**Pass-through food holding cabinet, mobile**

**Who needs it and why**
- Canteens and banqueting kitchens cook ahead and serve later. Cooks load hot pans on one side; servers take them out on the other.
- Food in existing cabinets dries at the edges and cools unevenly.

**Capacity**
- Ten GN 1/1 pans (EN 631: 530 x 325 x 65 mm), two to a level, each reachable from both sides
- At least 90 mm clear over every level
- 20 kg a level, with no more than 3 mm of sag

**Heat**
- Surface under the pans adjustable up to 100 °C, even within 5 K while holding
- Ready 15 minutes after a cold start
- Food must not dry out
- One failed part must not let it overheat unattended

**Size, mass and supply**
- At most 950 wide, 750 deep and 1,200 mm high, over handles and wheels but without the cord
- At most 125 kg empty; one person wheels it and brakes it
- One 240 V single-phase, 32 A outlet

**Doors**
- Food visible with the doors shut
- Open at least 170°, with a pull of 50 N or less
- Lift off without tools for cleaning
- Bear 100 N pressed down on the free edge when open

**Duty and upkeep**
- 16 hours a day in steam and grease; wiped down daily
- Any level can be replaced on site with hand tools
- IEC 60335-2-49

**Business**
- 400 a year
- Factory cost under $3,500, tooling included

**Maker**
- A catering equipment firm with punching, laser cutting, pressing, folding, machining, welding, polishing, coating and electrical assembly. Suppliers offer castings, forgings, extrusions, mouldings, rubber, glass, furnace work, plating and controls.

**Design reasoning**

**What the brief comes to**

- Ten pans at 20 kg a level is 100 kg of food. I size each shelf for 225 N, a little over the target.
- Cabinet, food and fluid come to about 230 kg. Four casters carry it at 58 kg each, so I drew 100 kg casters. If an uneven floor frees one, two on a diagonal take nearly all of it.
- A 100 °C surface needs fluid or elements somewhat hotter. I take 110 °C.

**Getting heat into a pan without drying it**

1. **Pumped fluid inside the shelves.** Blown hot air dries food. Electric mats need a control for each shelf, and run hot where a pan is missing. A water and propylene glycol mix brings every shelf to one temperature with one controller. At 10 l/min and a holding draw of 1.5 kW, it cools by 1,500 / (0.167 l/s x 3,700) = 2.4 K on its way round.

2. **A closed loop.** A half-and-half mix boils near 106 °C in the open, below my 110 °C. A cap therefore holds 1 bar and lets the expansion over to a vented reservoir. Pressure parts are sized for 1.5 bar.

3. **Two 3.3 kW heaters.** The shelves (22 kg of aluminium), 5 l of fluid and 6 kg of steel store about 41 kJ/K. Heating them by 90 K takes 41 x 90 / 6.6 = 560 s, or 9 minutes before losses. One heater would take 19 minutes and miss the target. Total draw is about 6.7 kW, or 28 A.

**Ten pans inside the envelope**

4. **Pans side by side, long edge running from door to door.** End to end they need 1,060 mm, over the 950 allowed. One behind the other they would just fit the depth (650 + 95 for doors and handles = 745 mm), but each would block the other from one side. Side by side needs 650 mm; the walls stand 672 apart.

5. **Tank and switchgear on top.** Under the floor they would leave the top shelf as the highest point, where air collects. On top, air gathers in the tank and the shelves stay full when the pump stops. A folded bulkhead, 95 mm high, separates plumbing from switchgear.

6. **Shelf heights.** Four shelves are 127 mm apart. The lowest has 190.5 mm to the next, for taller vessels. Spare wall holes at 31.75 mm pitch allow other spacings, with longer hoses.

**The shelf**

7. **Aluminium, extruded and brazed.** Between fluid passages the heat runs 17 mm sideways through a 2.5 mm plate. At the holding draw (about 930 W/m²) that costs 930 x 0.017² / (2 x 200 x 0.0025) = 0.3 K in aluminium. In 304 stainless it would cost 3.4 K, which with the fluid's own 2.4 K passes the 5 K allowed. Solid 14 mm aluminium plate would weigh 12 kg a shelf against 4.4 kg, adding about 39 kg to the cabinet.

8. **Seven planks between two headers.** Each plank has two 5 mm bores. Fluid enters at one corner and leaves at the opposite one, so all 14 paths are equally long. A header carries 113 N over 672 mm; with I of about 5,800 mm⁴ it sags 1.1 mm, and the planks add 0.1 mm.

9. **Four fittings hold each shelf.** They screw into the header ends through the side walls. A 13 mm collar floats in a 14 mm hole, and the header ends stop 1.5 mm short of the walls, so the hot shelf can grow 0.7 mm at each end. Only two of the four carry fluid; the others are blind, which saves ten hoses a cabinet.

**Tank and manifolds that grow**

10. **Stock square tube.** Flat faces take drilled holes and square-ended bosses. The 88.9 x 3 mm tank tube reaches about 61 MPa at its corners at 1.5 bar.

11. **One end fixed, one sliding.** The 520 mm tank grows about 0.8 mm over 90 K. Its far feet slide under flanged bushes with 1.75 mm of travel each way. The manifolds have the same arrangement.

12. **Protection.** A float 20 mm above the heaters stops pump and heating if the level falls. A separate manual-reset cut-out opens the contactor at 118 °C if the solid-state relay sticks.

**Doors on a narrow aisle**

13. **Two leaves a side.** One leaf would sweep about 700 mm into the aisle; each of these is 349 mm wide. Toughened panes, 4 mm thick, show the food.

14. **Lift-off pins.** Three upright pins carry each door of about 5.4 kg. With 100 N on the free edge, the outer pins take (53 x 188 + 100 x 362) / 595 = 78 N sideways, or about 14 MPa in an 8 mm pin. The door rises 14 mm to come off, under 17.5 mm of headroom.

15. **Magnets as catches.** Two of 18 N a door need at most 36 x 340 / 306 = 40 N at the handle. They pull on the glass retainer, which is therefore magnetic 430 stainless.

**Making 400 a year**

The cost limit rules out press tools for the body at this volume.

- **Body, doors, deck:** 304 sheet (430 for the glass retainers), laser cut and folded, 0.91 to 3.42 mm. Thin gauge goes where nothing heavy hangs, the thinnest in the side panels, which carry only felt. Bends need corner reliefs and holes set clear of them; holes close to a bend are drilled afterwards.
- **Cover:** turret punched, so that a stock louvre tool forms the air inlets.
- **Body, tanks, manifolds:** TIG welded and passivated, before glass and wiring go in.
- **Shelves:** extrusions sawn to length, vacuum brazed in a jig, aged and anodised. Ports are finished after brazing.
- **Fittings and pins:** turned from free-cutting 303 bar.
- **Hinge blocks:** sawn from an extrusion.
- **Gasket strip:** extruded silicone, cut to length.
- **Bought:** casters, panes, pump, heaters, hoses, sensors, controller, switchgear, fan, magnets and fasteners. The type J thermocouple comes with its own extension lead, which runs unbroken to the controller.

**Order of assembly**

1. Press in clinch parts; weld base, rails, walls and roof.
2. Fit casters, post hinge blocks and magnets.
3. Slide in each shelf and start all four fittings before tightening any.
4. Plug spare holes; fit manifolds, drain cocks and shelf hoses.
5. Mount the deck, then tanks, heaters, sensors, pump, controls and the remaining hoses. Wire up and test the earth.
6. Fill, run and check for leaks.
7. Fit side panels and cover.
8. Glaze the doors and drop them on their pins.

**Verdict against the brief**

- **Ten pans, both sides:** met. The shelves are 669 x 484 mm, so a pan's rim overhangs 23 mm toward each door.
- **Clear height:** met; 109.5 mm at the top shelf, the least.
- **Load and sag:** met by hand calculation, 1.2 mm at 225 N; a load test is still due.
- **Surface temperature, evenness, drying:** to be tested.
- **Preheat:** 9 minutes before losses; to be tested.
- **Overheating:** level switch and cut-out are separate from the controller; to be tested.
- **Size:** met; 842 mm wide and 662 deep with casters turned outward, 1,088 high over the screw heads. The cord gland stands 29 mm out on the right.
- **Mass:** not shown yet; 122.5 kg of parts and about 1.2 kg of wires and cord make an estimated 124 kg, against 125 allowed. Panes of 5 mm instead of 4 would add 2.2 kg, and side panels of 1.21 mm instead of 0.91 another 2.0, for 128 kg. The margin is narrow, since sheet varies in thickness, so the first cabinet must be weighed before release. If it is over, a deck of 1.52 mm instead of 1.9 saves about 1.8 kg.
- **Moving and braking:** four swivel casters, the front two braked; pushing effort to be tested. On an uneven floor two casters on a diagonal can take up to 115 kg each, over their 100 kg rating. The trade reckons with three of four carrying, 230 / 3 = 77 kg, but that doesn't settle the diagonal case. It stays open: the casters' maker must confirm them for 115 kg, or stronger ones must be fitted, before a fully loaded run over door sills.
- **Supply:** met, 28 A.
- **Doors:** visibility met; opening met, 194°; pull met, 40 N; lift-off met. The 100 N load is to be tested beyond the pins.
- **Shelf replacement:** met, with a 3/4 inch spanner on the fittings, after the side panels and cover come off, the loop is drained and two hose bolts are undone.
- **Duty, wiping down, IEC 60335-2-49:** to be tested.
- **Cost:** not costed. Folded sheet, stock tube, extrusions and blind fittings serve it.

Other trade-offs: the open door stops on the body's corners close to its hinge, so a hard shove on the free edge is multiplied about 13 times ((362 - 26) / 26) at the pins. What pins, blocks and screws then bear must be worked out, and a stop further from the hinge added if it is too much. The door's hinge screws lie behind the glazing. The deck's spacers are loose until its screws go in.

design.py (build123d, millimetres) builds the pieces and their assembly, and ends with product, the parts list, where each made piece names the folder of its shop programs. Its other words: bodies: what moves as one, the first standing still; joins: how the copies of a body hold; joints: a tree, each at 0 in the pose drawn; stops: copies that meet at the end of a range; cables: drawn only; order: each copy with the way it comes from, and how far; show: about six seconds of the product at work; carries: the load of its use; yearly: how many are made in a year; spec: the ratings, loads, sizes and flows of such a product. Part 1 of 3:

FILE: design.py
"""Pass-through food holding cabinet: five aluminium shelves, heated by a pumped water-glycol loop."""
from math import radians, tan

from build123d import *


# Sheet gauges; inside bend radii are one thickness, but for the caster rail's
PANEL_T, THIN, T, THICK, BRACKET_T, RAIL_T = 0.91, 1.21, 1.52, 1.9, 2.66, 3.42
SEAM = 0.4  # left open between the flanges at a folded corner
CLEAR = {4: 4.5, 5: 5.5, 6: 6.6}  # clearance holes, by thread
CLINCH_HOLE = {4: 5.4, 5: 6.4, 6: 8.7}  # for nuts; a stud's hole is its thread's size

# Body
WIDTH, DEPTH, HEIGHT = 775, 562, 1086
BASE_Z, FLOOR_Z, CEILING_Z, HOOD_Z = 130, 167, 906, 947
MID_Z, WALL_H = (FLOOR_Z + CEILING_Z) / 2, CEILING_Z - FLOOR_Z
WALL_X, POST_LIP = 336, 21
ROOF_LIP, SPACER_H = 26, 5
DECK_Z = HOOD_Z + THICK
ROOF_Z, DECK_TOP = DECK_Z - SPACER_H, DECK_Z + THICK
SPACERS = [(x, y) for x in (-340, 0, 340) for y in (-268, 268)]
PANEL_L, PANEL_H, PANEL_LIP = DEPTH - 2 * POST_LIP - 1, WALL_H - 1, 16
PANEL_SCREWS, PANEL_WASHER = [(y, z) for y in (-243, 243) for z in (-354, 354)], (16, 6.4, 2)
BRACKET_W, BRACKET_BACK, BRACKET_TIP, BRACKET_H = 24, 18, 10, WIDTH / 2 - PANEL_T - WALL_X - T
SIDE_FELT, ROOF_FELT = (680, PANEL_L - 10, 8), (680, 500, 12)

# Casters
CASTER_X, CASTER_Y, WHEEL_R, WHEEL_W, TRAIL = 333, 243, 50, 35, 38
CASTER_HOLES = [(x, y) for x in (-35, 35) for y in (-24, 24)]
CASTER_AT = [(-CASTER_X, -CASTER_Y, 212), (CASTER_X, -CASTER_Y, 228), (-CASTER_X, CASTER_Y, 250), (CASTER_X, CASTER_Y, 240)]
PLATE_T, FORK_TOP, PEDAL_PIVOT, PEDAL_SWING = 3, 114, (54, 0, 105), 13
RAIL_R, RAIL_W, RAIL_L, RAIL_H = 4.5, 102, DEPTH - 7, FLOOR_Z - T - BASE_Z

# Doors
DOOR_W, DOOR_H, DOOR_D, DOOR_GAP = 349, 786, 19, 4
DOOR_X = (DOOR_W + DOOR_GAP) / 2
WINDOW_W, WINDOW_H, WINDOW_R = 291, 712, 16
GLASS_T, GLASS_LAP, GLAZING = 4, 5, 9  # the gap between door skin and retainer
GASKET_LEG, GASKET_BACK = 3, 1.5  # each leg is squeezed to 2.5
STUD_X, STUD_PITCH = 155, 241
DOOR_STUDS = [(x, (k - 1.5) * STUD_PITCH) for x in (-STUD_X, STUD_X) for k in range(4)]
RETAINER_W, RETAINER_H, RETAINER_Y = 330, 779, 2 * T + GLAZING
GLASS_W, GLASS_H = WINDOW_W + 2 * GLASS_LAP, RETAINER_H - 2 * (T + GASKET_BACK)
SIDE_GASKET, END_GASKET = (GLASS_LAP, WINDOW_H), ((GLASS_H - WINDOW_H) / 2, GLASS_W + 2 * GASKET_BACK)  # lap, length
MAGNET_D, MAGNET_H, MAGNET_STUD, MAGNET_X, MAGNET_Z = 16, 4.5, 10, 24, 380
CATCH_H = 8  # from body to magnet face, set on the stud and locked by a thin nut
FRONT = DEPTH / 2 + CATCH_H + RETAINER_Y
HANDLE_L, HANDLE_OUT, HANDLE_W, HANDLE_R = 305, 27.5, 28, 16

# Lift-off hinges
BLOCK_W, BLOCK_H, BLOCK_BACK, BLOCK_NOSE, BLOCK_CHAMFER = 16, 32, 13, 7, 3
BLOCK_SCREWS, BLOCK_TAP, BLOCK_CORE, BLOCK_DRILL = (8, 24), 7.5, 3.3, 10
PIN_D, PIN_IN, PIN_OUT, PIN_TIGHT, PIN_PLAY, WASHER_T = 8, 15, 15, 0.03, 0.2, 1
PILOT_D, PILOT_DEPTH = PIN_D - 0.2, PIN_IN + 1  # drilled before reaming
PIN_TIP, PIN_NOSE, BLOCK_MOUTH = 4, 4, 9.6  # tapered nose and countersink find each other from 2.8 aside
BACKING_T, BACKING_PLATE, BACKING_BAR = 4.76, (38, 70), (15.88, DOOR_H - 4)  # behind the blocks, in post and door
HINGE_X, HINGE_Y = DOOR_GAP / 2 + DOOR_W + BLOCK_BACK, DEPTH / 2 + BLOCK_BACK
HINGE_PITCH, DOOR_SWING = 297.5, 194
HINGE_Z = [k * HINGE_PITCH - BLOCK_H / 2 for k in (-1, 0, 1)]  # undersides of the door's blocks, from mid height

# Shelves: two GN 1/1 pans, 530 x 325, stand side by side on each, and overhang it by 23 toward the doors
SHELF_T, HEADER_W, HEADER_Y = 14, 26, 229
HEADER_END, LEDGE = WALL_X - 1.5, (4, 1.5)  # a hot shelf has room to grow; the planks lie on the ledge
PLANKS, PLANK_PITCH, PLANK_W, PLANK_L = 7, 95, 90, 2 * HEADER_Y - HEADER_W
PLANK_T, RIBS, RIB_W, FEED_D = 2.5, 2, 11, 5
FIRST_HOLE, HOLE_PITCH, HOLES, HOLE_D = 218.5, 31.75, 21, 14
HOLE_Z, SHELF_HOLES = [FIRST_HOLE + HOLE_PITCH * k for k in range(HOLES)], (0, 6, 10, 14, 18)
COLLAR_D, COLLAR_L, SHIM = 13, 5, (19, 13, 3)  # a fitting's collar lies in the wall's hole; its sponge washer is squeezed to 2
SHELF_Z, FITTING_X = [HOLE_Z[k] - (HOLE_D - COLLAR_D) / 2 for k in SHELF_HOLES], HEADER_END + COLLAR_L

# Threads of the fluid loop (diameter, pitch): shelf port, banjo bolt, hose union, G1 plug (ISO 228, 55 degrees)
PORT, BANJO, UNION, G1 = (10, 1), (12, 1.5), (16, 1.5), (33.25, 2.309)
FITTING_AF, BLIND_HEX, FITTING_IN, FITTING_BORE = 19.05, 8, 18, 5.5  # 3/4 inch spanner
RELIEF, PORT_TAP, PORT_SEAT, O_RING = 2.5, FITTING_IN + 2, (11, 3), (8.1, 1.6)  # the O-ring lies in the thread's relief
EYE, EYE_TAIL, BANJO_SEAL = (20, 12), 45, (18, BANJO[0], 1.5)  # banjo eye DIN 7642
BANJO_L, BANJO_TAP, BANJO_DRILL = 24, 11.5, 14
CONE_D, CONE_SLOPE = 12.5, tan(radians(30))  # a union's 60 degree seat
NIPPLE_NECK, NIPPLE_L, NIPPLE_IN, NIPPLE_THREAD, NIPPLE_BORE, NIPPLE_HOLE = 13.4, 20, 1.5, 10, 9, 13.5
BOSS_L, BOSS_THREAD, LARGE_BOSS, SMALL_BOSS = 20, 12, (44, 35), (22, 17)  # outside and counterbore
NUT_GRIP, HOSE_D, HOSE_BORE, HOSE_R, FERRULE = 7, 12, 9.5, 30, (13.5, 32)
MANIFOLD, MANIFOLD_WALL, MANIFOLD_X, MANIFOLD_Y, MANIFOLD_Z, MANIFOLD_L = 25.4, 1.5, 364, -30, 200, 620  # the right one
FITTING_HEX = MANIFOLD_X - EYE[1] / 2 - BANJO_SEAL[2] - FITTING_X
FOOT_L, FOOT_HOLE, DRAIN_Z, KEY_AT, KEY_D, KEY_L = 26, 16, 212, 13, 10, 20
# Manifolds and heater tank grow when hot: each is clamped at one end, and its other foot slides under flanged bushes
FOOT_SLOT, BUSH, BUSH_FLANGE, TANK_WASHER = (11.5, 8.5), (8, 5.2, 2.2), (13, 1), (12, 4.3, 1)
BUSH_H = BUSH[2] + BUSH_FLANGE[1]

# Heater tank; heights are from its axis. The heaters reach up to -7, the float lies at 13, and the fluid stands at 31, where the
# filler's boss ends: the 0.45 l of air above it keep the pump's inlet under pressure when the heaters switch off
TANK, TANK_WALL, TANK_L, TANK_Y, TANK_H, TANK_SCREWS = 88.9, 3, 520, 210, 52, (-52, 52)
HEATER_AT, HEATER_L, PORT_X, PORT_Z = (19, -21), 520, 225, -18
SENSOR_X, SENSOR_Z, FILLER_X, BOSS_SUNK = (0, -150, -185), 13, 60, 13.5  # float, then cut-out and thermocouple by the outlet
STUB, STUB_WALL, STUB_L, SUCTION_D, SUCTION_BORE, SUCTION_L, SUCTION_GRIP, CLAMP_W = 25.4, 1.5, 40, 33, 25, 95, 22, 9
LAGGING_T, LAGGING_L, RELIEF_OUTLET = 6, TANK_L - 10, (40, 12)

# Reservoir, 34 ml a mm; heights are from its axis. Its float lights the lamp 0.3 l before the inlet falls dry; filled to the
# dipstick's notch at 0, it takes the 0.5 l by which the loop's 5 l and its air swell, with 0.35 l to spare under the spill port
RESERVOIR_L, RESERVOIR_X, RESERVOIR_Y, RESERVOIR_H, RESERVOIR_SCREWS = 400, 70, -25, 56, (-31, 31)
INLET_AT, FLOAT_AT, SPILL_AT, FILLER_HOLE, CAP_H = (110, -30), (-120, -16), (-165, 30), 25, 14
SPILL_DOWN, SPILL_HOLE = (-MANIFOLD_X, 140), 16  # where the spill hose runs down the left side and out under the base
TANK_Z, RESERVOIR_Z = DECK_TOP + TANK_H, DECK_TOP + RESERVOIR_H
PUMP_Y, PUMP_Z, PUMP_INLET, PUMP_OUTLET = -MANIFOLD_Y, TANK_Z + PORT_Z, 50, 55
PUMP_SCREWS = [(x, y) for x in (-42, 42) for y in (-72, -38)]

# Top housing
HOOD_W = WIDTH - 2 * THIN  # inside the cover
HOOD_H = HEIGHT - THIN - HOOD_Z
HOOD_LIP, DECK_LIP, FASCIA_TOP = 20, 11, 40  # the heaters draw out over the deck's lips
LOUVRE_L, LOUVRE_W, LOUVRE_H = 36, 8, 3.5  # the hoods have straight slopes
LOUVRE_Y, LOUVRE_Z, LOUVRE_PITCH = (-221, -173), 990, 14
LOUVRES = [(y, LOUVRE_Z + LOUVRE_PITCH * k) for y in LOUVRE_Y for k in range(4)]
COVER_SCREWS = [(x, y) for y in (-270, FRONT - 12) for x in (-300, 0, 300)]
FASCIA_STUDS = [(x, 12 - FRONT) for x in (-300, -100, 100, 350)]
HOSE_HOLE, CAP_HOLE = 26, 50
GLAND_HOLE, GLAND_AT, GLAND_TAB, GLAND_SLOT = 25.5, (-115, 1000), 70, 38  # on the right side, clear of the doors
BULKHEAD_Y, BULKHEAD_H, BULKHEAD_FOOT, BULKHEAD_LIP = -80, 95, 22, 12
FAN, FAN_T, FAN_AT, FAN_HOLES = 80, 25, (330, 1022), 71.5
VENT, VENT_PITCH, VENTS = (58, 5), 9, 7
DECK_EARTH, ROOF_EARTH, FASCIA_EARTH, COVER_EARTH = (355, -165), (362, -215), (335, 22 - FRONT), (250, -190)
GROMMETS_AT = [(-MANIFOLD_X, -MANIFOLD_Y), (MANIFOLD_X, MANIFOLD_Y), ROOF_EARTH]
EARTH_WASHER, FOOT_WASHER = (10, 5.3, 0.6), (8, 4.3, 0.5)
# Panel units: middle (x, z), bezel, cut-out, depth, terminals. The controller's cut-out is quarter DIN.
PANEL_UNITS = {"Controller": ((190, 1031), (96, 96), (92, 92), 80, 6),
               "Power switch": ((278, 1048), (28, 32), (22, 28), 24, 2),
               "Fluid lamp": ((277, 999), (44, 24), (40, 20), 24, 2)}
# Deck units: place, body, pairs of terminals
DECK_UNITS = {"Terminal block": ((300, -140), (40, 36, 30), 2), "Fuse holder": ((70, -165), (18, 50, 30), 1), "Heater fuse": ((110, -165), (20, 80, 32), 1),
              "Contactor": ((0, -165), (54, 70, 66), 3), "Solid-state relay": ((-170, -165), (46, 80, 70), 2), "Level relay": ((-80, -165), (44, 60, 50), 3),
              "Neutral bar": ((210, -140), (60, 26, 20), 4), "Earth bar": ((300, -215), (60, 26, 10), 4)}
UNIT_FOOT, PLUG_HEAD, LARGE_AF, SMALL_AF, PUMP_BOX = 3, 22, 41, 22, (-55, 50)
POST_H, POST_PITCH, POST_EDGE = 4, 14, 7  # terminals
CORD_D, MAINS_PLUG_R, LOOM_Z = 14, 30, 1062

# Hose centre lines, from a nipple's face; each runs straight for the length of its ferrules. The shelf hose is level, and bowed for slack
MANIFOLD_TOP, TANK_FACE, RESERVOIR_FACE = MANIFOLD_Z + MANIFOLD_L + THICK + NIPPLE_L, TANK_Y - TANK / 2, RESERVOIR_Y + TANK / 2 + NIPPLE_L
RELIEF_Z = TANK_Z + TANK / 2 + BOSS_L - BOSS_SUNK + RELIEF_OUTLET[1]
(INLET_X, INLET_Z), (SPILL_X, SPILL_Z) = [(RESERVOIR_X + x, RESERVOIR_Z + z) for x, z in (INLET_AT, SPILL_AT)]
HOSES = {
    "Shelf hose": [(MANIFOLD_X, MANIFOLD_Y + MANIFOLD / 2 + NIPPLE_L, 0), (MANIFOLD_X, 50, 0), (MANIFOLD_X - 14, 110, 0), (MANIFOLD_X, 170, 0),
                   (MANIFOLD_X, HEADER_Y - EYE_TAIL, 0)],
    "Delivery hose": [(-PORT_X - PUMP_OUTLET, PUMP_Y, PUMP_Z), (-MANIFOLD_X, PUMP_Y, PUMP_Z), (-MANIFOLD_X, PUMP_Y, MANIFOLD_TOP)],
    "Return hose": [(MANIFOLD_X, MANIFOLD_Y, MANIFOLD_TOP), (MANIFOLD_X, MANIFOLD_Y, PUMP_Z), (MANIFOLD_X, 75, PUMP_Z), (PORT_X, 75, PUMP_Z),
                    (PORT_X, TANK_FACE - NIPPLE_L, PUMP_Z)],
    "Overflow hose": [(FILLER_X, TANK_Y - RELIEF_OUTLET[0], RELIEF_Z), (FILLER_X, 105, RELIEF_Z), (INLET_X, 105, INLET_Z), (INLET_X, RESERVOIR_FACE, INLET_Z)],
    "Spill hose": [(SPILL_X, RESERVOIR_FACE, SPILL_Z), (SPILL_X, SPILL_DOWN[1], SPILL_Z), (*SPILL_DOWN, SPILL_Z), (*SPILL_DOWN, BASE_Z - 3)]}

UP, DOWN = (Align.CENTER, Align.CENTER, Align.MIN), (Align.CENTER, Align.CENTER, Align.MAX)
TO_X, FROM_X, TO_Y, FROM_Y, FLIP = Rot(0, 90, 0), Rot(0, -90, 0), Rot(-90, 0, 0), Rot(90, 0, 0), Rot(0, 180, 0)  # where z is turned


# ---------------------------------------------------------------- shared features
def strip(plane, t, *corners, radius=None):
    """Section of a folded sheet, from the square corners of its outside, counter-clockwise."""
    outside = [Vector(c) for c in corners]
    left = [Vector(0, 0, t).cross((b - a).normalized()) for a, b in zip(outside, outside[1:])]
    inside = [p + shift for p, shift in zip(outside, [left[0], *[a + b for a, b in zip(left, left[1:])], left[-1]])]
    with BuildSketch(plane) as section:
        Polygon(*outside, *reversed(inside), align=None)
        for side, r in ((inside, radius or t), (outside, (radius or t) + t)):
            fillet([section.vertices().sort_by_distance(p)[0] for p in side[1:-1]], r)
    return section.sketch


def tray(length, width, height, t, lip=0):
    """A pan on z = 0 with four flanges that close at the corners; the long ones may return inward."""
    x, y, bend = length / 2, width / 2, 2 * t
    across = [(-y, height), (-y, 0), (y, 0), (y, height)]
    with BuildPart() as pan:
        extrude(strip(Plane.XZ, t, (-x, height), (-x, 0), (x, 0), (x, height)), y - bend, both=True)
        extrude(strip(Plane.YZ, t, *([(lip - y, height), *across, (y - lip, height)] if lip else across)), x - bend, both=True)
        with Locations((t / 2 - x, 0, bend), (x - t / 2, 0, bend)):
            Box(t, width - 2 * (t + SEAM), height - bend, align=UP)
        with Locations((0, t / 2 - y, bend), (0, y - t / 2, bend)):
            Box(length, t, height - bend - (bend if lip else 0), align=UP)
    return pan.part


def turned(*profile):
    """A solid of revolution about z, from (radius, z) corners."""
    with BuildPart() as piece:
        with BuildSketch(Plane.XZ):
            Polygon(*profile, align=None)
        revolve(axis=Axis.Z)
    return piece.part


def holes(d, places, depth=12):
    """Cuts a round hole, as deep both ways, at each place."""
    with Locations(*places):
        Cylinder(d / 2, 2 * depth, mode=Mode.SUBTRACT)


def blind_hole(d, depth, drill, drill_depth):
    """A reamed or tapped hole along z, with the drill's point below it."""
    return turned((0, 0), (d / 2, 0), (d / 2, depth), (drill / 2, depth), (drill / 2, drill_depth), (0, drill_depth + drill / 2 / tan(radians(59))))


def hexagon(af, z, height):
    """Adds a spanner hexagon."""
    with BuildSketch(Plane.XY.offset(z)) as flats:
        RegularPolygon(af / 2, 6, major_radius=False)
    extrude(flats.sketch, height)


def cone_seat(place):
    """Sinks a union's seat into the end face at the place."""
    with Locations(place):
        Cone(0, CONE_D / 2, CONE_D / 2 / CONE_SLOPE, align=DOWN, mode=Mode.SUBTRACT)


def square_tube(side, wall, length):
    """Stock square tube along z, about its middle."""
    with BuildPart() as tube:
        with BuildSketch():
            RectangleRounded(side, side, 2 * wall)
            RectangleRounded(side - 2 * wall, side - 2 * wall, wall, mode=Mode.SUBTRACT)
        extrude(amount=length / 2, both=True)
    return tube.part


# ---------------------------------------------------------------- body
def catch_holes(z):
    holes(CLINCH_HOLE[4], [Pos(x, y, z) * TO_Y for x in (-MAGNET_X, MAGNET_X) for y in (-DEPTH / 2, DEPTH / 2)], 3)


def make_base():
    """Built as it is folded, flanges up; it goes in upside down."""
    with BuildPart() as base:
        add(tray(WIDTH, DEPTH, FLOOR_Z - BASE_Z, T))
        catch_holes(MAGNET_Z - WALL_H / 2)
        holes(SPILL_HOLE, [(-s * SPILL_DOWN[0], s * SPILL_DOWN[1]) for s in (-1, 1)])  # they also drain the side walls
    return base.part


def make_roof():
    with BuildPart() as roof:
        add(tray(WIDTH, DEPTH, ROOF_Z - CEILING_Z, T, ROOF_LIP))
        catch_holes(MAGNET_Z - WALL_H / 2)
        holes(CLINCH_HOLE[5], [(x, y, ROOF_Z - CEILING_Z) for x, y in SPACERS])
        holes(5, [ROOF_EARTH])
        holes(HOSE_HOLE, [*GROMMETS_AT[:2], SPILL_DOWN])
    return roof.part


def make_caster_rail():
    with BuildPart() as rail:
        extrude(strip(Plane.XZ, RAIL_T, (-RAIL_W / 2, RAIL_H), (-RAIL_W / 2, 0), (RAIL_W / 2, 0), (RAIL_W / 2, RAIL_H), radius=RAIL_R), RAIL_L / 2, both=True)
        holes(6, RAIL_STUDS)
        holes(SPILL_HOLE, [RAIL_DRAIN])
    return rail.part


def make_wall():
    """An inner wall, with a corner post folded on each edge."""
    post, y = WIDTH / 2 - WALL_X, DEPTH / 2
    with BuildPart() as wall:
        extrude(strip(Plane.XY, T, (post, y - POST_LIP), (post, y), (0, y), (0, -y), (post, -y), (post, POST_LIP - y)), WALL_H / 2, both=True)
        holes(HOLE_D, [Pos(0, s * HEADER_Y, z - MID_Z) * TO_X for s in (-1, 1) for z in HOLE_Z])
        holes(5, [Pos(0, MANIFOLD_Y, z - MID_Z) * TO_X for z in MANIFOLD_STUDS])
        holes(CLEAR[4], [Pos(HINGE_X - WALL_X, s * y, z - WASHER_T - k) * TO_Y for s in (-1, 1) for z in HINGE_Z for k in BLOCK_SCREWS])
    return wall.part


def make_panel_bracket():
    """One leg is spot welded to the wall, the other carries the nut of a panel screw."""
    back, tip = BRACKET_BACK, BRACKET_TIP
    with BuildPart() as bracket:
        extrude(strip(Plane.XZ, BRACKET_T, (tip, BRACKET_H), (-back, BRACKET_H), (-back, 0), (tip, 0)), BRACKET_W / 2, both=True)
        holes(CLINCH_HOLE[6], [(0, 0, BRACKET_H)])
    return bracket.part


def make_side_panel():
    with BuildPart() as panel:
        add(tray(PANEL_H, PANEL_L, PANEL_LIP, PANEL_T))
        holes(CLEAR[6] + 1, [(z, y) for y, z in PANEL_SCREWS])
    return panel.part


def make_side_insulation():
    with BuildPart() as mat:
        Box(*SIDE_FELT, align=UP)
    return mat.part


def make_roof_insulation():
    with BuildPart() as mat:
        Box(*ROOF_FELT, align=UP)
    return mat.part


# ---------------------------------------------------------------- doors: z runs inward from the face, hinges at -x
def window():
    with BuildSketch() as opening:
        RectangleRounded(WINDOW_W, WINDOW_H, WINDOW_R)
    extrude(opening.sketch, T, mode=Mode.SUBTRACT)


def make_door_frame():
    """Alike at top and bottom, so it serves for either hand."""
    with BuildPart() as frame:
        add(tray(DOOR_W, DOOR_H, DOOR_D, T))
        window()
        holes(CLEAR[4], DOOR_STUDS)
        holes(CLEAR[4], [Pos(p) * TO_X for p in DOOR_HINGE_HOLES], 3)
    return frame.part


def make_retainer():
    """Its lips and the spacers on its studs stop on the door skin and set the gasket's squeeze; it is also the magnets' strike."""
    with BuildPart() as retainer:
        add(tray(RETAINER_W, RETAINER_H, GLAZING + T, T))
        window()
        holes(4, DOOR_STUDS)
    return retainer.part


def make_handle():
    with BuildPart() as handle:
        extrude(strip(Plane.XZ, T, (0, 0), (0, HANDLE_OUT), (-HANDLE_W, HANDLE_OUT)), HANDLE_L / 2, both=True)
        fillet(handle.edges().filter_by(Axis.Z).group_by(Axis.X)[0], HANDLE_R)
    return handle.part

def gasket_section(lap):
    """A U round the edge of the glass."""
    with BuildSketch() as section:
        with Locations((0, -GASKET_BACK)):
            Rectangle(GLASS_T + 2 * GASKET_LEG, GASKET_BACK + lap, align=(Align.CENTER, Align.MIN))
        Rectangle(GLASS_T, lap, align=(Align.CENTER, Align.MIN), mode=Mode.SUBTRACT)
    return section.sketch


def gasket(lap, length):
    with BuildPart() as seal:
        extrude(gasket_section(lap), length / 2, both=True)
    return seal.part


def make_side_gasket():
    return gasket(*SIDE_GASKET)


def make_end_gasket():
    """Carries the pane on the retainer's lip."""
    return gasket(*END_GASKET)

def block_section():
    with BuildSketch() as section:
        with Locations((0, (BLOCK_BACK - BLOCK_NOSE) / 2)):
            Rectangle(BLOCK_W, BLOCK_BACK + BLOCK_NOSE)
        chamfer(section.vertices().group_by(Axis.Y)[0], BLOCK_CHAMFER)
        fillet(section.vertices(), 1)
    return section.sketch


def make_hinge_block():
    """Serves on the post, where the pin is pressed in, and on the door, where it turns."""
    with BuildPart() as block:
        extrude(block_section(), BLOCK_H)
        add(blind_hole(PIN_D, PIN_IN, PILOT_D, PILOT_DEPTH), mode=Mode.SUBTRACT)
        Cone(BLOCK_MOUTH / 2, 0, BLOCK_MOUTH / 2, align=UP, mode=Mode.SUBTRACT)
        with Locations(*[Pos(0, BLOCK_BACK, z) * FROM_Y for z in BLOCK_SCREWS]):
            add(blind_hole(4, BLOCK_TAP, BLOCK_CORE, BLOCK_DRILL), mode=Mode.SUBTRACT)
    return block.part


def backing(size, screws):
    with BuildPart() as flat:
        Box(*size, BACKING_T, align=UP)
        holes(CLEAR[4], screws)
    return flat.part


def make_hinge_plate():
    """Spreads a hinge's pull over the width of the post."""
    return backing(BACKING_PLATE, PLATE_HOLES)


def make_hinge_bar():
    """Welded along the door's hinge flange, it carries the hinges' twist to the rails when the door is pushed against its stop."""
    return backing(BACKING_BAR, BAR_HOLES)


def make_hinge_pin():
    """The seat is knurled, since the aluminium block swells more than the pin."""
    tight, loose = (PIN_D + PIN_TIGHT) / 2, (PIN_D - PIN_PLAY) / 2
    return turned((0, -PIN_IN), (tight - 0.3, -PIN_IN), (tight, 1 - PIN_IN), (tight, -0.5), (loose, 0), (loose, PIN_OUT - PIN_NOSE), (PIN_TIP / 2, PIN_OUT), (0, PIN_OUT))


# ---------------------------------------------------------------- shelves
def plank_section():
    """A plate on ribs. Their bores lie on the ports' axis and are no wider than the fittings', so that no air stays in them."""
    with BuildSketch() as section:
        with Locations((0, (SHELF_T - PLANK_T) / 2)):
            RectangleRounded(PLANK_W, PLANK_T, 1)
        with GridLocations(PLANK_W / RIBS, 0, RIBS, 1):
            with Locations((0, LEDGE[1] / 2)):
                RectangleRounded(RIB_W, SHELF_T - LEDGE[1], 2)
            Circle(FEED_D / 2, mode=Mode.SUBTRACT)
        fillet([v for v in section.vertices() if abs(v.Y - SHELF_T / 2 + PLANK_T) < 0.01 and abs(v.X) < PLANK_W / 2 - 2], 2)
    return section.sketch


def make_shelf_plank():
    with BuildPart() as plank:
        extrude(plank_section(), PLANK_L / 2, both=True)
    return plank.part


def header_section():
    with BuildSketch() as section:
        RectangleRounded(HEADER_W, SHELF_T, 0.5)
        with Locations((HEADER_W / 2, (LEDGE[1] - SHELF_T) / 2)):
            RectangleRounded(2 * LEDGE[0], LEDGE[1], 0.5)
        Circle((PORT[0] - PORT[1]) / 2, mode=Mode.SUBTRACT)
    return section.sketch


def make_shelf_header():
    """Along x, with a feed hole in its +y face for each bore of the planks. Both ends are tapped, and reamed for an O-ring."""
    ends = [Pos(s * HEADER_END, 0, 0) * TO_X for s in (-1, 1)]
    with BuildPart() as header:
        extrude(Plane.YZ * header_section(), HEADER_END, both=True)
        holes(FEED_D, [Pos(x, HEADER_W / 2, 0) * TO_Y for x in FEED_X], HEADER_W / 2)
        holes(PORT[0], ends, PORT_TAP)
        holes(PORT_SEAT[0], ends, PORT_SEAT[1])
    return header.part


def thread_end(thread, length):
    """(radius, z) corners of a male thread, from its shoulder by the relief to the chamfered tip."""
    r, root = thread[0] / 2, thread[0] / 2 - 0.8 * thread[1]
    return [(root, 0), (root, RELIEF), (r, RELIEF), (r, length - (r - root)), (root, length)]


def fitting(head):
    """Its collar is run home on the header's end at 4 N m, with thread lock, and rests in the wall's hole without clamping it:
    the shelf may grow, or be off its pitch, by 1 mm, and none of that reaches the O-ring."""
    with BuildPart() as piece:
        hexagon(FITTING_AF, 0, head)
        Cylinder(COLLAR_D / 2, COLLAR_L, align=DOWN)
        with Locations((0, 0, -COLLAR_L)):
            add(turned((0, 0), *[(r, -z) for r, z in thread_end(PORT, FITTING_IN)], (0, -FITTING_IN)))
    return piece.part


def make_blind_fitting():
    return fitting(BLIND_HEX)


def make_shelf_fitting():
    """A spanner holds its long hexagon while the hose's banjo bolt is tightened to 10 N m."""
    with BuildPart() as piece:
        add(fitting(FITTING_HEX))
        Hole(FITTING_BORE / 2)
        with Locations(Pos(0, 0, FITTING_HEX) * FLIP):
            add(blind_hole(BANJO[0], BANJO_TAP, BANJO[0] - BANJO[1], BANJO_DRILL), mode=Mode.SUBTRACT)
    return piece.part


# ---------------------------------------------------------------- manifolds and tanks, TIG welded
def make_nipple():
    r, neck, bore, start = UNION[0] / 2, NIPPLE_NECK / 2, NIPPLE_BORE / 2, NIPPLE_L - NIPPLE_THREAD
    with BuildPart() as nipple:
        add(turned((bore, -NIPPLE_IN), (neck, -NIPPLE_IN), (neck, start), (r, start), (r, NIPPLE_L - 1.2), (r - 1.2, NIPPLE_L), (bore, NIPPLE_L)))
        cone_seat((0, 0, NIPPLE_L))
    return nipple.part


def boss(size, thread):
    """The counterbore keeps the thread away from the weld."""
    outside, bore, r = size[0] / 2, size[1] / 2, thread[0] / 2
    return turned((bore, 0), (outside, 0), (outside, BOSS_L - 0.5), (outside - 0.5, BOSS_L), (r, BOSS_L), (r, BOSS_L - BOSS_THREAD), (bore, BOSS_L - BOSS_THREAD))


def make_large_boss():
    return boss(LARGE_BOSS, G1)


def make_small_boss():
    return boss(SMALL_BOSS, UNION)


def make_manifold_tube():
    with BuildPart() as tube:
        with Locations((0, 0, MANIFOLD_L / 2)):
            add(square_tube(MANIFOLD, MANIFOLD_WALL, MANIFOLD_L))
        holes(NIPPLE_HOLE, [at for _, at in MANIFOLD_HOLES], 3)
    return tube.part


def end_plate(width, reach, height, screws, hole=0, at=(0, 0), slotted=False):
    """Closes a tube's end at z = 0, and is folded outward into a foot, height away from the tube's axis."""
    with BuildPart() as plate:
        extrude(strip(Plane.XZ, THICK, (-height, FOOT_L), (-height, 0), (reach, 0)), width / 2, both=True)
        with BuildSketch(*[Pos(-height, y, FOOT_HOLE) * TO_X for y in screws]):
            if slotted:
                SlotOverall(*FOOT_SLOT)
            else:
                Circle(CLEAR[5] / 2)
        extrude(amount=THICK, mode=Mode.SUBTRACT)
        if hole:
            holes(hole, [at])
    return plate.part


def make_manifold_foot(hole=0, slotted=False):
    return end_plate(MANIFOLD + 2, MANIFOLD / 2 + 1, MANIFOLD_X - WALL_X - T, [0], hole, slotted=slotted)


def make_manifold_head():
    return make_manifold_foot(NIPPLE_HOLE, slotted=True)


def make_tank_end():
    """The heater sits low and off the middle, so that the two pass each other."""
    return end_plate(2 * TANK_SCREWS[1] + 18, TANK / 2 + 2, TANK_H, TANK_SCREWS, LARGE_BOSS[1], HEATER_AT[::-1], slotted=True)


def make_reservoir_end():
    return end_plate(TANK + 4, TANK / 2 + 2, RESERVOIR_H, RESERVOIR_SCREWS)


def tank_tube(length, wall, ports):
    with BuildPart() as tube:
        add(TO_X * square_tube(TANK, wall, length))
        for d, place in ports:
            holes(d, [place], 2 * wall)
    return tube.part


def make_tank_tube():
    return tank_tube(TANK_L, TANK_WALL, TANK_HOLES)


def make_reservoir_tube():
    return tank_tube(RESERVOIR_L, THICK, RESERVOIR_HOLES)


def make_suction_stub():
    return ring(STUB, STUB - 2 * STUB_WALL, STUB_L + TANK_WALL)


def make_tank_insulation():
    """A mat wrapped round the tank, with its seam underneath."""
    h = TANK / 2 + LAGGING_T
    with BuildPart() as mat:
        extrude(strip(Plane.YZ, LAGGING_T, (1, -h), (h, -h), (h, h), (-h, h), (-h, -h), (-1, -h), radius=2 * TANK_WALL), LAGGING_L / 2, both=True)
        for d, place in TANK_HOLES:
            holes(d + 8, [place])
    return mat.part


# ---------------------------------------------------------------- top housing
def make_deck():
    """The chassis for tanks, pump and switchgear; its rear wall holds the fan, and a tab on its right side the cord's gland."""
    x, bend, top, front = HOOD_W / 2, 2 * THICK, HOOD_H - THICK, 2 * THICK - FRONT
    with BuildPart() as deck:
        extrude(strip(Plane.YZ, THICK, (front, 0), (FRONT, 0), (FRONT, top), (FRONT - HOOD_LIP, top)), x - bend, both=True)
        extrude(strip(Plane.XZ.offset(-front), THICK, (-x, DECK_LIP), (-x, 0), (x, 0), (x, DECK_LIP)), 2 * front)
        with Locations((0, FRONT - THICK / 2, bend)):
            Box(HOOD_W - SEAM, THICK, top - 2 * bend, align=UP)
        with Locations((x - THICK / 2, GLAND_AT[0], DECK_LIP)):
            Box(THICK, GLAND_TAB, GLAND_AT[1] - DECK_Z - DECK_LIP + GLAND_HOLE, align=UP)
        holes(CLEAR[5], SPACERS)
        holes(CLEAR[4], FASCIA_STUDS)
        holes(HOSE_HOLE, [*GROMMETS_AT, SPILL_DOWN])  # the wet side drains round the spill hose
        holes(5, [DECK_EARTH])
        holes(CLINCH_HOLE[4], TANK_FEET + UNIT_FEET + [(x, y, top) for x, y in COVER_SCREWS[3:]])
        holes(GLAND_HOLE, [Pos(x, GLAND_AT[0], GLAND_AT[1] - DECK_Z) * TO_X])
        with Locations(Pos(FAN_AT[0], FRONT, FAN_AT[1] - DECK_Z) * TO_Y):
            holes(CLEAR[5], FAN_SCREWS)
            with GridLocations(0, VENT_PITCH, 1, VENTS):
                Box(*VENT, 2 * THICK, mode=Mode.SUBTRACT)
    return deck.part


def make_bulkhead():
    """Keeps leaks and spray from the switchgear; wires and cooling air pass over it."""
    with BuildPart() as bulkhead:
        extrude(strip(Plane.YZ, THIN, (-BULKHEAD_FOOT, 0), (0, 0), (0, BULKHEAD_H), (-BULKHEAD_LIP, BULKHEAD_H)), HOOD_W / 2 - 2 * THICK, both=True)
    return bulkhead.part


def make_fascia():
    bend = 2 * THICK
    with BuildPart() as fascia:
        extrude(strip(Plane.YZ, THICK, (FASCIA_TOP, HOOD_H), (0, HOOD_H), (0, 0), (HOOD_LIP, 0)), HOOD_W / 2 - THIN, both=True)
        with Locations((0, THICK / 2, bend)):
            Box(HOOD_W - SEAM, THICK, HOOD_H - 2 * bend, align=UP)
        for (x, z), _, cutout, *_ in PANEL_UNITS.values():
            with Locations((x, 0, z - HOOD_Z)):
                Box(cutout[0], 2 * THICK, cutout[1], mode=Mode.SUBTRACT)
        with Locations((0, FRONT)):
            holes(4, FASCIA_STUDS)
            holes(5, [(*FASCIA_EARTH, HOOD_H)])
            holes(CLINCH_HOLE[4], [(x, y, HOOD_H) for x, y in COVER_SCREWS[:3]])
    return fascia.part


def louvre(z):
    """The wedge under a louvre's hood, standing on z and open toward -y."""
    l, w, h = LOUVRE_L / 2, LOUVRE_W / 2, LOUVRE_H
    with BuildPart() as hood:
        with BuildSketch(Plane.YZ):
            Polygon((-w, z), (w, z), (-w, z + h), align=None)
        extrude(amount=l, both=True)
        for s in (-1, 1):
            split(bisect_by=Plane((s * l, 0, z), z_dir=(-s, 0, -1)))
    return hood.part


def make_cover():
    x, h = WIDTH / 2, HEIGHT - HOOD_Z
    with BuildPart() as cover:
        extrude(strip(Plane.XZ, THIN, (x, -h), (x, 0), (-x, 0), (-x, -h)), FRONT, both=True)
        holes(CLEAR[4], COVER_SCREWS)
        holes(CAP_HOLE, [(RESERVOIR_X, RESERVOIR_Y)])
        holes(5, [COVER_EARTH])
        with Locations((x, GLAND_AT[0], GLAND_AT[1] + GLAND_SLOT / 2 - HEIGHT)):
            Box(4 * THIN, GLAND_SLOT, h, align=DOWN, mode=Mode.SUBTRACT)
        with Locations(*[Plane((s * x, y, z - HEIGHT), (0, s, 0), (s, 0, 0)) for s in (-1, 1) for y, z in LOUVRES]):
            add(louvre(0))
            add(louvre(-THIN), mode=Mode.SUBTRACT)
    return cover.part


# ---------------------------------------------------------------- bought parts
def screw(d, length, head_d, head_h, key):
    """Button head socket screw."""
    with BuildPart() as piece:
        Cylinder(head_d / 2, head_h, align=UP)
        fillet(piece.edges().sort_by(Axis.Z)[-1], 0.8 * head_h)
        Cylinder(d / 2, length, align=DOWN)
        with BuildSketch(Plane.XY.offset(head_h)):
            RegularPolygon(key / 2, 6, major_radius=False)
        extrude(amount=-0.6 * head_h, mode=Mode.SUBTRACT)
    return piece.part


def ring(outside, bore, height):
    return turned((bore / 2, 0), (outside / 2, 0), (outside / 2, height), (bore / 2, height))


def make_stud(d, length):
    return turned((0, 0), (d / 2, 0), (d / 2, length - 0.5), (d / 2 - 0.5, length), (0, length))


def make_clinch_nut(d, outside, height):
    shank = CLINCH_HOLE[d] / 2
    return turned((d / 2, -0.9), (shank, -0.9), (shank, 0), (outside / 2, 0), (outside / 2, height), (d / 2, height))


def make_nut(d, af, height, collar=0):
    """With a collar, a nylon-insert nut."""
    with BuildPart() as nut:
        Cylinder(0.47 * af, height + collar, align=UP)
        hexagon(af, 0, height)
        Hole(d / 2)
    return nut.part


def make_dome_nut():
    with BuildPart() as nut:
        Cylinder(3.3, 8, align=UP)
        fillet(nut.edges().sort_by(Axis.Z)[-1], 3.1)
        hexagon(7, 0, 3.2)
        holes(4, [(0, 0)], 4.8)
    return nut.part


def make_slide_bush():
    """Its sleeve is longer than a foot is thick, and takes the fastener's whole pull."""
    (outside, bore, length), flange = BUSH, BUSH_FLANGE[0] / 2
    return turned((bore / 2, 0), (outside / 2, 0), (outside / 2, length), (flange, length), (flange, BUSH_H), (bore / 2, BUSH_H))


def make_grommet(bore, hole, t):
    """For a sheet from z = 0 to t."""
    b, r, rim = bore / 2, hole / 2, hole / 2 + 2
    return turned((b, -1.5), (rim, -1.5), (rim, 0), (r, 0), (r, t), (rim, t), (rim, t + 1.5), (b, t + 1.5))


def make_pane():
    with BuildPart() as pane:
        Box(GLASS_W, GLASS_H, GLASS_T)
    return pane.part


def make_magnet():
    return turned((0, -MAGNET_STUD), (2, -MAGNET_STUD), (2, 0), (MAGNET_D / 2, 0), (MAGNET_D / 2, MAGNET_H), (0, MAGNET_H))


def make_hole_plug():
    """Pushed in from the side cavity; only its low nose shows among the shelves."""
    r = HOLE_D / 2
    return turned((0, 1.2), (r + 1, 1.2), (r + 2, 0), (r, 0), (r, -T), (r + 0.4, -T), (r - 0.6, -3), (0, -3))


def make_o_ring():
    with BuildPart() as seal:
        Torus(sum(O_RING) / 2, O_RING[1] / 2)
    return seal.part


def make_caster_plate():
    with BuildPart() as plate:
        with BuildSketch(Plane.XY.offset(BASE_Z)):
            RectangleRounded(92, 64, 8)
        extrude(amount=-PLATE_T)
        with Locations((0, 0, FORK_TOP)):  # ball race and king pin
            add(turned((0, -10), (9, -10), (9, -7.1), (6, -7.1), (6, 0), (27, 0), (30, 3), (30, 9), (24, BASE_Z - FORK_TOP), (0, BASE_Z - FORK_TOP)))
        holes(CLEAR[6], [(x, y, BASE_Z) for x, y in CASTER_HOLES])
    return plate.part


def make_caster_fork():
    """Its wheel trails toward +x."""
    with BuildPart() as fork:
        with BuildSketch(Plane.XZ):
            Polygon((-20, FORK_TOP - 3), (-16, 85), (TRAIL - 10, 42), (TRAIL + 10, 38), (TRAIL + 10, 98), (60, 101), (60, FORK_TOP - 3), align=None)
            fillet(vertices().sort_by(Axis.Y)[:2], 8)
        extrude(amount=23, both=True)
        with Locations((0, 0, FORK_TOP - 5)):
            Box(200, 40, 100, align=DOWN, mode=Mode.SUBTRACT)
        add(Pos(0, 0, FORK_TOP - 7) * ring(60, 12.2, 7))
        holes(12.2, [(0, 0, FORK_TOP)])
        with Locations(Pos(TRAIL, 0, WHEEL_R) * TO_Y):
            Cylinder(4, 46)
        with BuildSketch(Plane.XZ.offset(-27), Plane.XZ.offset(23)), Locations((TRAIL, WHEEL_R)):  # the axle's head and nut
            RegularPolygon(7.5, 6)
        extrude(amount=4)
    return fork.part


def make_caster_wheel():
    w = WHEEL_W / 2
    with BuildPart() as wheel:
        with BuildSketch(Plane.XZ):
            half = [(4.1, 19.8), (11, 19.8), (13, w - 1), (29, w - 3), (32, w - 6), (34, w - 1), (39, w - 1), (40, w), (WHEEL_R, w)]
            Polygon(*half, *[(r, -z) for r, z in reversed(half)], align=None)
            fillet(vertices().group_by(Axis.X)[-1], 9.5)
        revolve(axis=Axis.Z)
    return wheel.part


def make_caster_pedal():
    with BuildPart() as pedal:
        with BuildSketch(Plane.XZ):
            Polygon((-4, 3), (6, 3), (27, -5), (27, -9), (24, -9), (24, -7), (14, -3), (14, -10), (11, -8), (10, -3), (-4, -3), align=None)
        extrude(amount=19.9, both=True)
    return pedal.part


def hose_ends(name):
    """A plane on each nipple face, with z into the hose. The shelf hose and the spill hose have only one."""
    path = HOSES[name]
    ends = [Plane(a, z_dir=Vector(b) - Vector(a)) for a, b in (path[:2], path[:-3:-1])]
    return ends[:1] if name in ("Shelf hose", "Spill hose") else ends


def union_nut(bore, body_d, body_l):
    """A swivel nut, which draws the nose of the body behind it into a nipple's cone seat."""
    mouth = CONE_D / 2
    with BuildPart() as nut:
        hexagon(19, -NUT_GRIP, NUT_GRIP + 3)
        Cylinder(body_d / 2, body_l, align=UP)
        with Locations((0, 0, 1)):
            Cylinder(UNION[0] / 2, NUT_GRIP + 1, align=DOWN, mode=Mode.SUBTRACT)
            Cone(mouth - 1.5 * CONE_SLOPE, mouth + CONE_SLOPE, 2.5, align=DOWN)
        Hole(bore / 2)
    return nut.part


def make_hose(name, radius=HOSE_R):
    nut = union_nut(HOSE_BORE, *FERRULE)
    with BuildPart() as hose:
        with BuildLine():
            FilletPolyline(*HOSES[name], radius=radius)
        with BuildSketch(hose_ends(name)[0]):
            Circle(HOSE_D / 2)
            Circle(HOSE_BORE / 2, mode=Mode.SUBTRACT)
        sweep()
        with Locations(*hose_ends(name)):
            add(nut)
    return hose.part

def make_shelf_hose():
    """Its banjo eye turns the flow into the fitting, so that the hose lies along the wall."""
    with BuildPart() as eye:
        Cylinder(EYE[0] / 2, EYE[1])
        with Locations(FROM_Y):
            add(turned((0, 0), (5, 0), (5, 15), (FERRULE[0] / 2, 15), (FERRULE[0] / 2, EYE_TAIL), (0, EYE_TAIL)))
            Cylinder(3.5, EYE_TAIL, align=UP, mode=Mode.SUBTRACT)
        Hole(BANJO[0] / 2 + 0.05)
        Cylinder(8.5, 7.5, mode=Mode.SUBTRACT)
    return make_hose("Shelf hose", 2 * HOSE_R) + Pos(MANIFOLD_X, HEADER_Y, 0) * TO_X * eye.part


def make_banjo_bolt():
    middle = BANJO_SEAL[2] + EYE[1] / 2
    with BuildPart() as bolt:
        hexagon(17, 0, 6)
        Cylinder(BANJO[0] / 2, BANJO_L, align=DOWN)
        holes(7, [(0, 0, -BANJO_L)], BANJO_L - middle + 4)
        holes(5.5, [Pos(0, 0, -middle) * TO_Y])
    return bolt.part

def make_drain_cock():
    """Screws on a nipple; a hose to a bucket goes on its tail. The key stands along y."""
    with BuildPart() as cock:
        add(union_nut(5.5, 17, 2 * KEY_AT))
        with Locations((0, 0, 2 * KEY_AT)):
            add(turned((2.75, 0), (4.5, 0), (4.5, 10), (5.3, 10), (4.2, 15), (2.75, 15)))
        with Locations(Pos(0, 0, KEY_AT) * TO_Y):
            Cylinder(KEY_D / 2 + 1.5, KEY_L)
            Hole(KEY_D / 2)
        holes(5.5, [(0, 0, KEY_AT)])
    return cock.part


def make_drain_key():
    r, end = KEY_D / 2 - 0.05, KEY_L / 2 + 0.05
    with BuildPart() as key:
        add(turned((0, -end - 2), (r + 1.5, -end - 2), (r + 1.5, -end), (r, -end), (r, end), (r + 1.5, end), (r + 1.5, end + 2), (0, end + 2)))
        with Locations((0, 0, end + 2)):
            Box(22, 4, 9, align=UP)
        holes(5.5, [TO_X])
    return key.part


def make_hose_clamp():
    """Drawn 0.4 into the suction hose."""
    with BuildPart() as clamp:
        with Locations((0, SUCTION_D / 2 + 3, CLAMP_W / 2)):
            Box(14, 9, CLAMP_W + 2)
            Cylinder(3.5, 24, rotation=(0, 90, 0))
        Cylinder(SUCTION_D / 2 + 0.3, CLAMP_W, align=UP)
        Hole(SUCTION_D / 2 - 0.4)
    return clamp.part


def posts(points):
    """Adds a terminal at each place."""
    with Locations(*points):
        Cylinder(2.5, POST_H, align=UP)


def row(count, pitch):
    return [(k - (count - 1) / 2) * pitch for k in range(count)]


def plug_pitch(af, terminals):
    return (af - 8) / (terminals - 1)


def screw_plug(thread, af, head, terminals):
    """What screws into a boss; its gasket is drawn as part of it, with the sealing face at z = 0"""
    with BuildPart() as plug:
        Cylinder(thread[0] / 2, BOSS_THREAD, align=DOWN)
        hexagon(af, 0, 8)
        Cylinder(af / 2 - 1, head, align=UP)
        if terminals:
            posts([(x, 0, head) for x in row(terminals, plug_pitch(af, terminals))])
    return plug.part


def make_heater():
    """Three hairpins, loaded with 5.5 W/cm2, as glycol asks; the third terminal earths the sheath, and with it the tank."""
    with BuildPart() as hairpin:
        with BuildLine():
            FilletPolyline((-5.5, 0, -5), (-5.5, 0, -HEATER_L), (5.5, 0, -HEATER_L), (5.5, 0, -5), radius=5)
        with BuildSketch(Pos(-5.5, 0, -5)):
            Circle(3.25)
        sweep()
    with BuildPart() as heater:
        add(screw_plug(G1, LARGE_AF, PLUG_HEAD, 3))
        with PolarLocations(9.5, 3):
            add(hairpin.part, rotation=(0, 0, 90))
    return heater.part


def make_sensor(d, length, terminals):
    with BuildPart() as sensor:
        add(screw_plug(UNION, SMALL_AF, PLUG_HEAD, terminals))
        Cylinder(d / 2, length, align=DOWN)
    return sensor.part


def make_relief_cap():
    """The tank's filler neck, for the first fill only, and shut away under the cover. Its cap lets the fluid over to the reservoir at 1 bar, and back as it cools."""
    reach, z = RELIEF_OUTLET
    with BuildPart() as cap:
        add(screw_plug(G1, LARGE_AF, PLUG_HEAD, 0))
        with Locations((0, 0, PLUG_HEAD)):
            Cylinder(LARGE_BOSS[0] / 2, 7, align=UP)
        with Locations(Pos(0, 0, z) * FROM_Y):
            Cylinder(UNION[0] / 2, reach, align=UP)
            Cylinder(HOSE_BORE / 2, reach, align=UP, mode=Mode.SUBTRACT)
            cone_seat((0, 0, reach))
        holes(20, [(0, 0)], z + 6)
    return cap.part


def make_filler_cap():
    """Lies flush in the cover, and is turned by the bar between two finger pockets. The dipstick's notch marks the cold level."""
    r, notch = LARGE_BOSS[0] / 2, BOSS_L + TANK / 2
    with BuildPart() as cap:
        Cylinder(G1[0] / 2, BOSS_THREAD, align=DOWN)
        Cylinder(r, CAP_H, align=UP)
        with BuildSketch(Plane.XY.offset(CAP_H)):
            Circle(r - 2)
            Rectangle(2 * r, 5, mode=Mode.SUBTRACT)
        extrude(amount=3 - CAP_H, mode=Mode.SUBTRACT)
        Cylinder(2.5, notch + 25, align=DOWN)
        with Locations((0, 0, -notch)):
            add(ring(5, 3.5, 1.5), mode=Mode.SUBTRACT)
    return cap.part


def make_pump():
    """Inlet toward +y, outlet toward -x."""
    h = PUMP_Z - DECK_TOP
    with BuildPart() as pump:
        with Locations(TO_Y):
            add(turned((0, -85), (29, -85), (29, -22), (22, -22), (22, -15), (30, -15), (30, 12), (STUB / 2, 20), (STUB / 2, PUMP_INLET), (0, PUMP_INLET)))
        with Locations(FROM_X):
            Cylinder(UNION[0] / 2, PUMP_OUTLET, align=UP)
        with Locations((0, PUMP_BOX[0], -h)):
            Box(100, 56, UNIT_FOOT, align=UP)
            Box(50, 50, h + PUMP_BOX[1], align=UP)
        posts([(x, *PUMP_BOX) for x in row(3, POST_PITCH)])
        holes(CLEAR[4], [(x, y, -h) for x, y in PUMP_SCREWS])
        holes(50, [TO_Y], 8)
        for d, port in ((20, TO_Y), (NIPPLE_BORE, FROM_X)):
            with Locations(port):
                Cylinder(d / 2, PUMP_OUTLET, align=UP, mode=Mode.SUBTRACT)
        cone_seat(FROM_X * Pos(0, 0, PUMP_OUTLET))
    return pump.part


def make_fan():
    """Blows out at the rear, so that the air from the louvres passes controller and switchgear before the tank."""
    with BuildPart() as fan:
        Box(FAN, FAN, FAN_T, align=UP)
        Hole(38)
        Cylinder(16, FAN_T, align=UP)
        with PolarLocations(26, 7), Locations(Pos(0, 0, 12) * Rot(35, 0, 0)):
            Box(26, 18, 1.5)
        holes(4, FAN_SCREWS, FAN_T)
        posts([(x, 0, FAN_T) for x in row(2, POST_PITCH)])
    return fan.part


def make_gland():
    with BuildPart() as gland:
        add(turned((0, -12), (12.5, -12), (12.5, 0), (14, 0), (14, 24), (10, 30), (0, 30)))
        hexagon(30, 0, 6)
        Hole(CORD_D / 2)
    return gland.part


def make_gland_nut():
    with BuildPart() as nut:
        hexagon(30, 0, 5)
        Hole(12.5)
    return nut.part


def make_mains_plug():
    return turned((0, 0), (11, 0), (14, 25), (MAINS_PLUG_R, 50), (MAINS_PLUG_R, 95), (24, 95), (24, 130), (0, 130))


def make_deck_unit(name, fins=0):
    _, (w, d, h), pairs = DECK_UNITS[name]
    with BuildPart() as unit:
        Box(w, d, h, align=UP)
        Box(w, d + 28, UNIT_FOOT, align=UP)
        holes(CLEAR[4], unit_screws(name))
        posts([(x, y, h) for y in row(2, d - 2 * POST_EDGE) for x in row(pairs, POST_PITCH)])
        if fins:
            with Locations((0, 0, h / 3)), GridLocations(0, d / fins, 1, fins - 1):
                Box(w, 0.7 * d / fins, h / 2, mode=Mode.SUBTRACT)
    return unit.part


def panel_unit(name):
    """Snaps into the fascia, whose face is z = 0."""
    _, bezel, (w, h), depth, terminals = PANEL_UNITS[name]
    with BuildPart() as unit:
        Box(*bezel, 2.5, align=UP)
        fillet(unit.edges().filter_by(Axis.Z), 2)
        Box(w - 0.4, h - 0.4, depth, align=DOWN)
        with BuildSketch(Plane.XZ):
            Polygon((w / 2 + 0.6, -THICK), (w / 2 - 0.2, -8), (0.2 - w / 2, -8), (-w / 2 - 0.6, -THICK), align=None)
        extrude(amount=h / 4, both=True)
        posts([Pos(x, 0, -depth) * FLIP for x in row(terminals, POST_PITCH)])
    return unit.part


def make_controller():
    with BuildPart() as controller:
        add(panel_unit("Controller"))
        for x, y, w, h in ((1, 22, 50, 19), (7, 3, 40, 13)):  # readouts of four digits
            with Locations((x, y, 2.5)):
                Box(w, h, 1.6, mode=Mode.SUBTRACT)
                with GridLocations(w / 4.2, 0, 4, 1):
                    Box(w / 6, h - 4, 1.6)
                    with GridLocations(0, h / 2 - 2.7, 1, 2):
                        Box(w / 6 - 3, h / 2 - 4.2, 1.6, mode=Mode.SUBTRACT)
        with Locations((7, -12, 2.5)), GridLocations(15.3, 0, 4, 1):  # keys
            Box(7, 9, 2.4)
    return controller.part


def make_power_switch():
    with BuildPart() as switch:
        add(panel_unit("Power switch"))
        with BuildSketch(Plane.YZ):
            Polygon((-12, 2), (12, 2), (12, 3.5), (0, 4), (-12, 8), align=None)
        extrude(amount=9, both=True)
    return switch.part


def make_fluid_lamp():
    with BuildPart() as lamp:
        add(panel_unit("Fluid lamp"))
        Box(34, 15, 4, align=UP)
    return lamp.part


def unit_screws(name):
    return [(0, y) for y in row(2, DECK_UNITS[name][1][1] + 16)]


# ---------------------------------------------------------------- hole patterns
RAIL_STUDS = [(x, y + s * CASTER_Y, 0) for s in (-1, 1) for x, y in CASTER_HOLES]
RAIL_DRAIN = (-SPILL_DOWN[0] - CASTER_X, -SPILL_DOWN[1], 0)
MANIFOLD_STUDS = (MANIFOLD_Z - FOOT_HOLE, MANIFOLD_Z + MANIFOLD_L + FOOT_HOLE)
DOOR_HINGE_HOLES = [(-DOOR_W / 2, z + k, FRONT - HINGE_Y) for z in HINGE_Z for k in BLOCK_SCREWS]
BAR_Z = 2 * T + BACKING_BAR[0] / 2  # the bar's middle, from the door's face
PLATE_HOLES, BAR_HOLES = [(0, k - BLOCK_H / 2, 0) for k in BLOCK_SCREWS], [(BAR_Z - z, y, 0) for _, y, z in DOOR_HINGE_HOLES]
FEED_X = [x + v for x in row(PLANKS, PLANK_PITCH) for v in row(RIBS, PLANK_W / RIBS)]
MANIFOLD_HOLES = [*[(NIPPLE_HOLE, Pos(0, MANIFOLD / 2, z - MANIFOLD_Z) * TO_Y) for z in SHELF_Z], (NIPPLE_HOLE, Pos(0, -MANIFOLD / 2, DRAIN_Z - MANIFOLD_Z) * FROM_Y)]
TANK_HOLES = [*[(d, Pos(x, -TANK / 2, PORT_Z) * FROM_Y) for d, x in ((STUB + 0.1, -PORT_X), (NIPPLE_HOLE, PORT_X))],
              *[(SMALL_BOSS[1], Pos(x, -TANK / 2, SENSOR_Z) * FROM_Y) for x in SENSOR_X], (LARGE_BOSS[0] + 0.05, Pos(FILLER_X, 0, TANK / 2))]
RESERVOIR_HOLES = [*[(d, Pos(x, TANK / 2, z) * TO_Y) for d, (x, z) in ((NIPPLE_HOLE, INLET_AT), (NIPPLE_HOLE, SPILL_AT), (SMALL_BOSS[1], FLOAT_AT))],
                   (FILLER_HOLE, Pos(0, 0, TANK / 2))]
TANK_FEET = [(x + s * (length / 2 + FOOT_HOLE), y + k) for x, y, length, screws in ((0, TANK_Y, TANK_L, TANK_SCREWS), (RESERVOIR_X, RESERVOIR_Y, RESERVOIR_L, RESERVOIR_SCREWS))
             for s in (-1, 1) for k in screws]
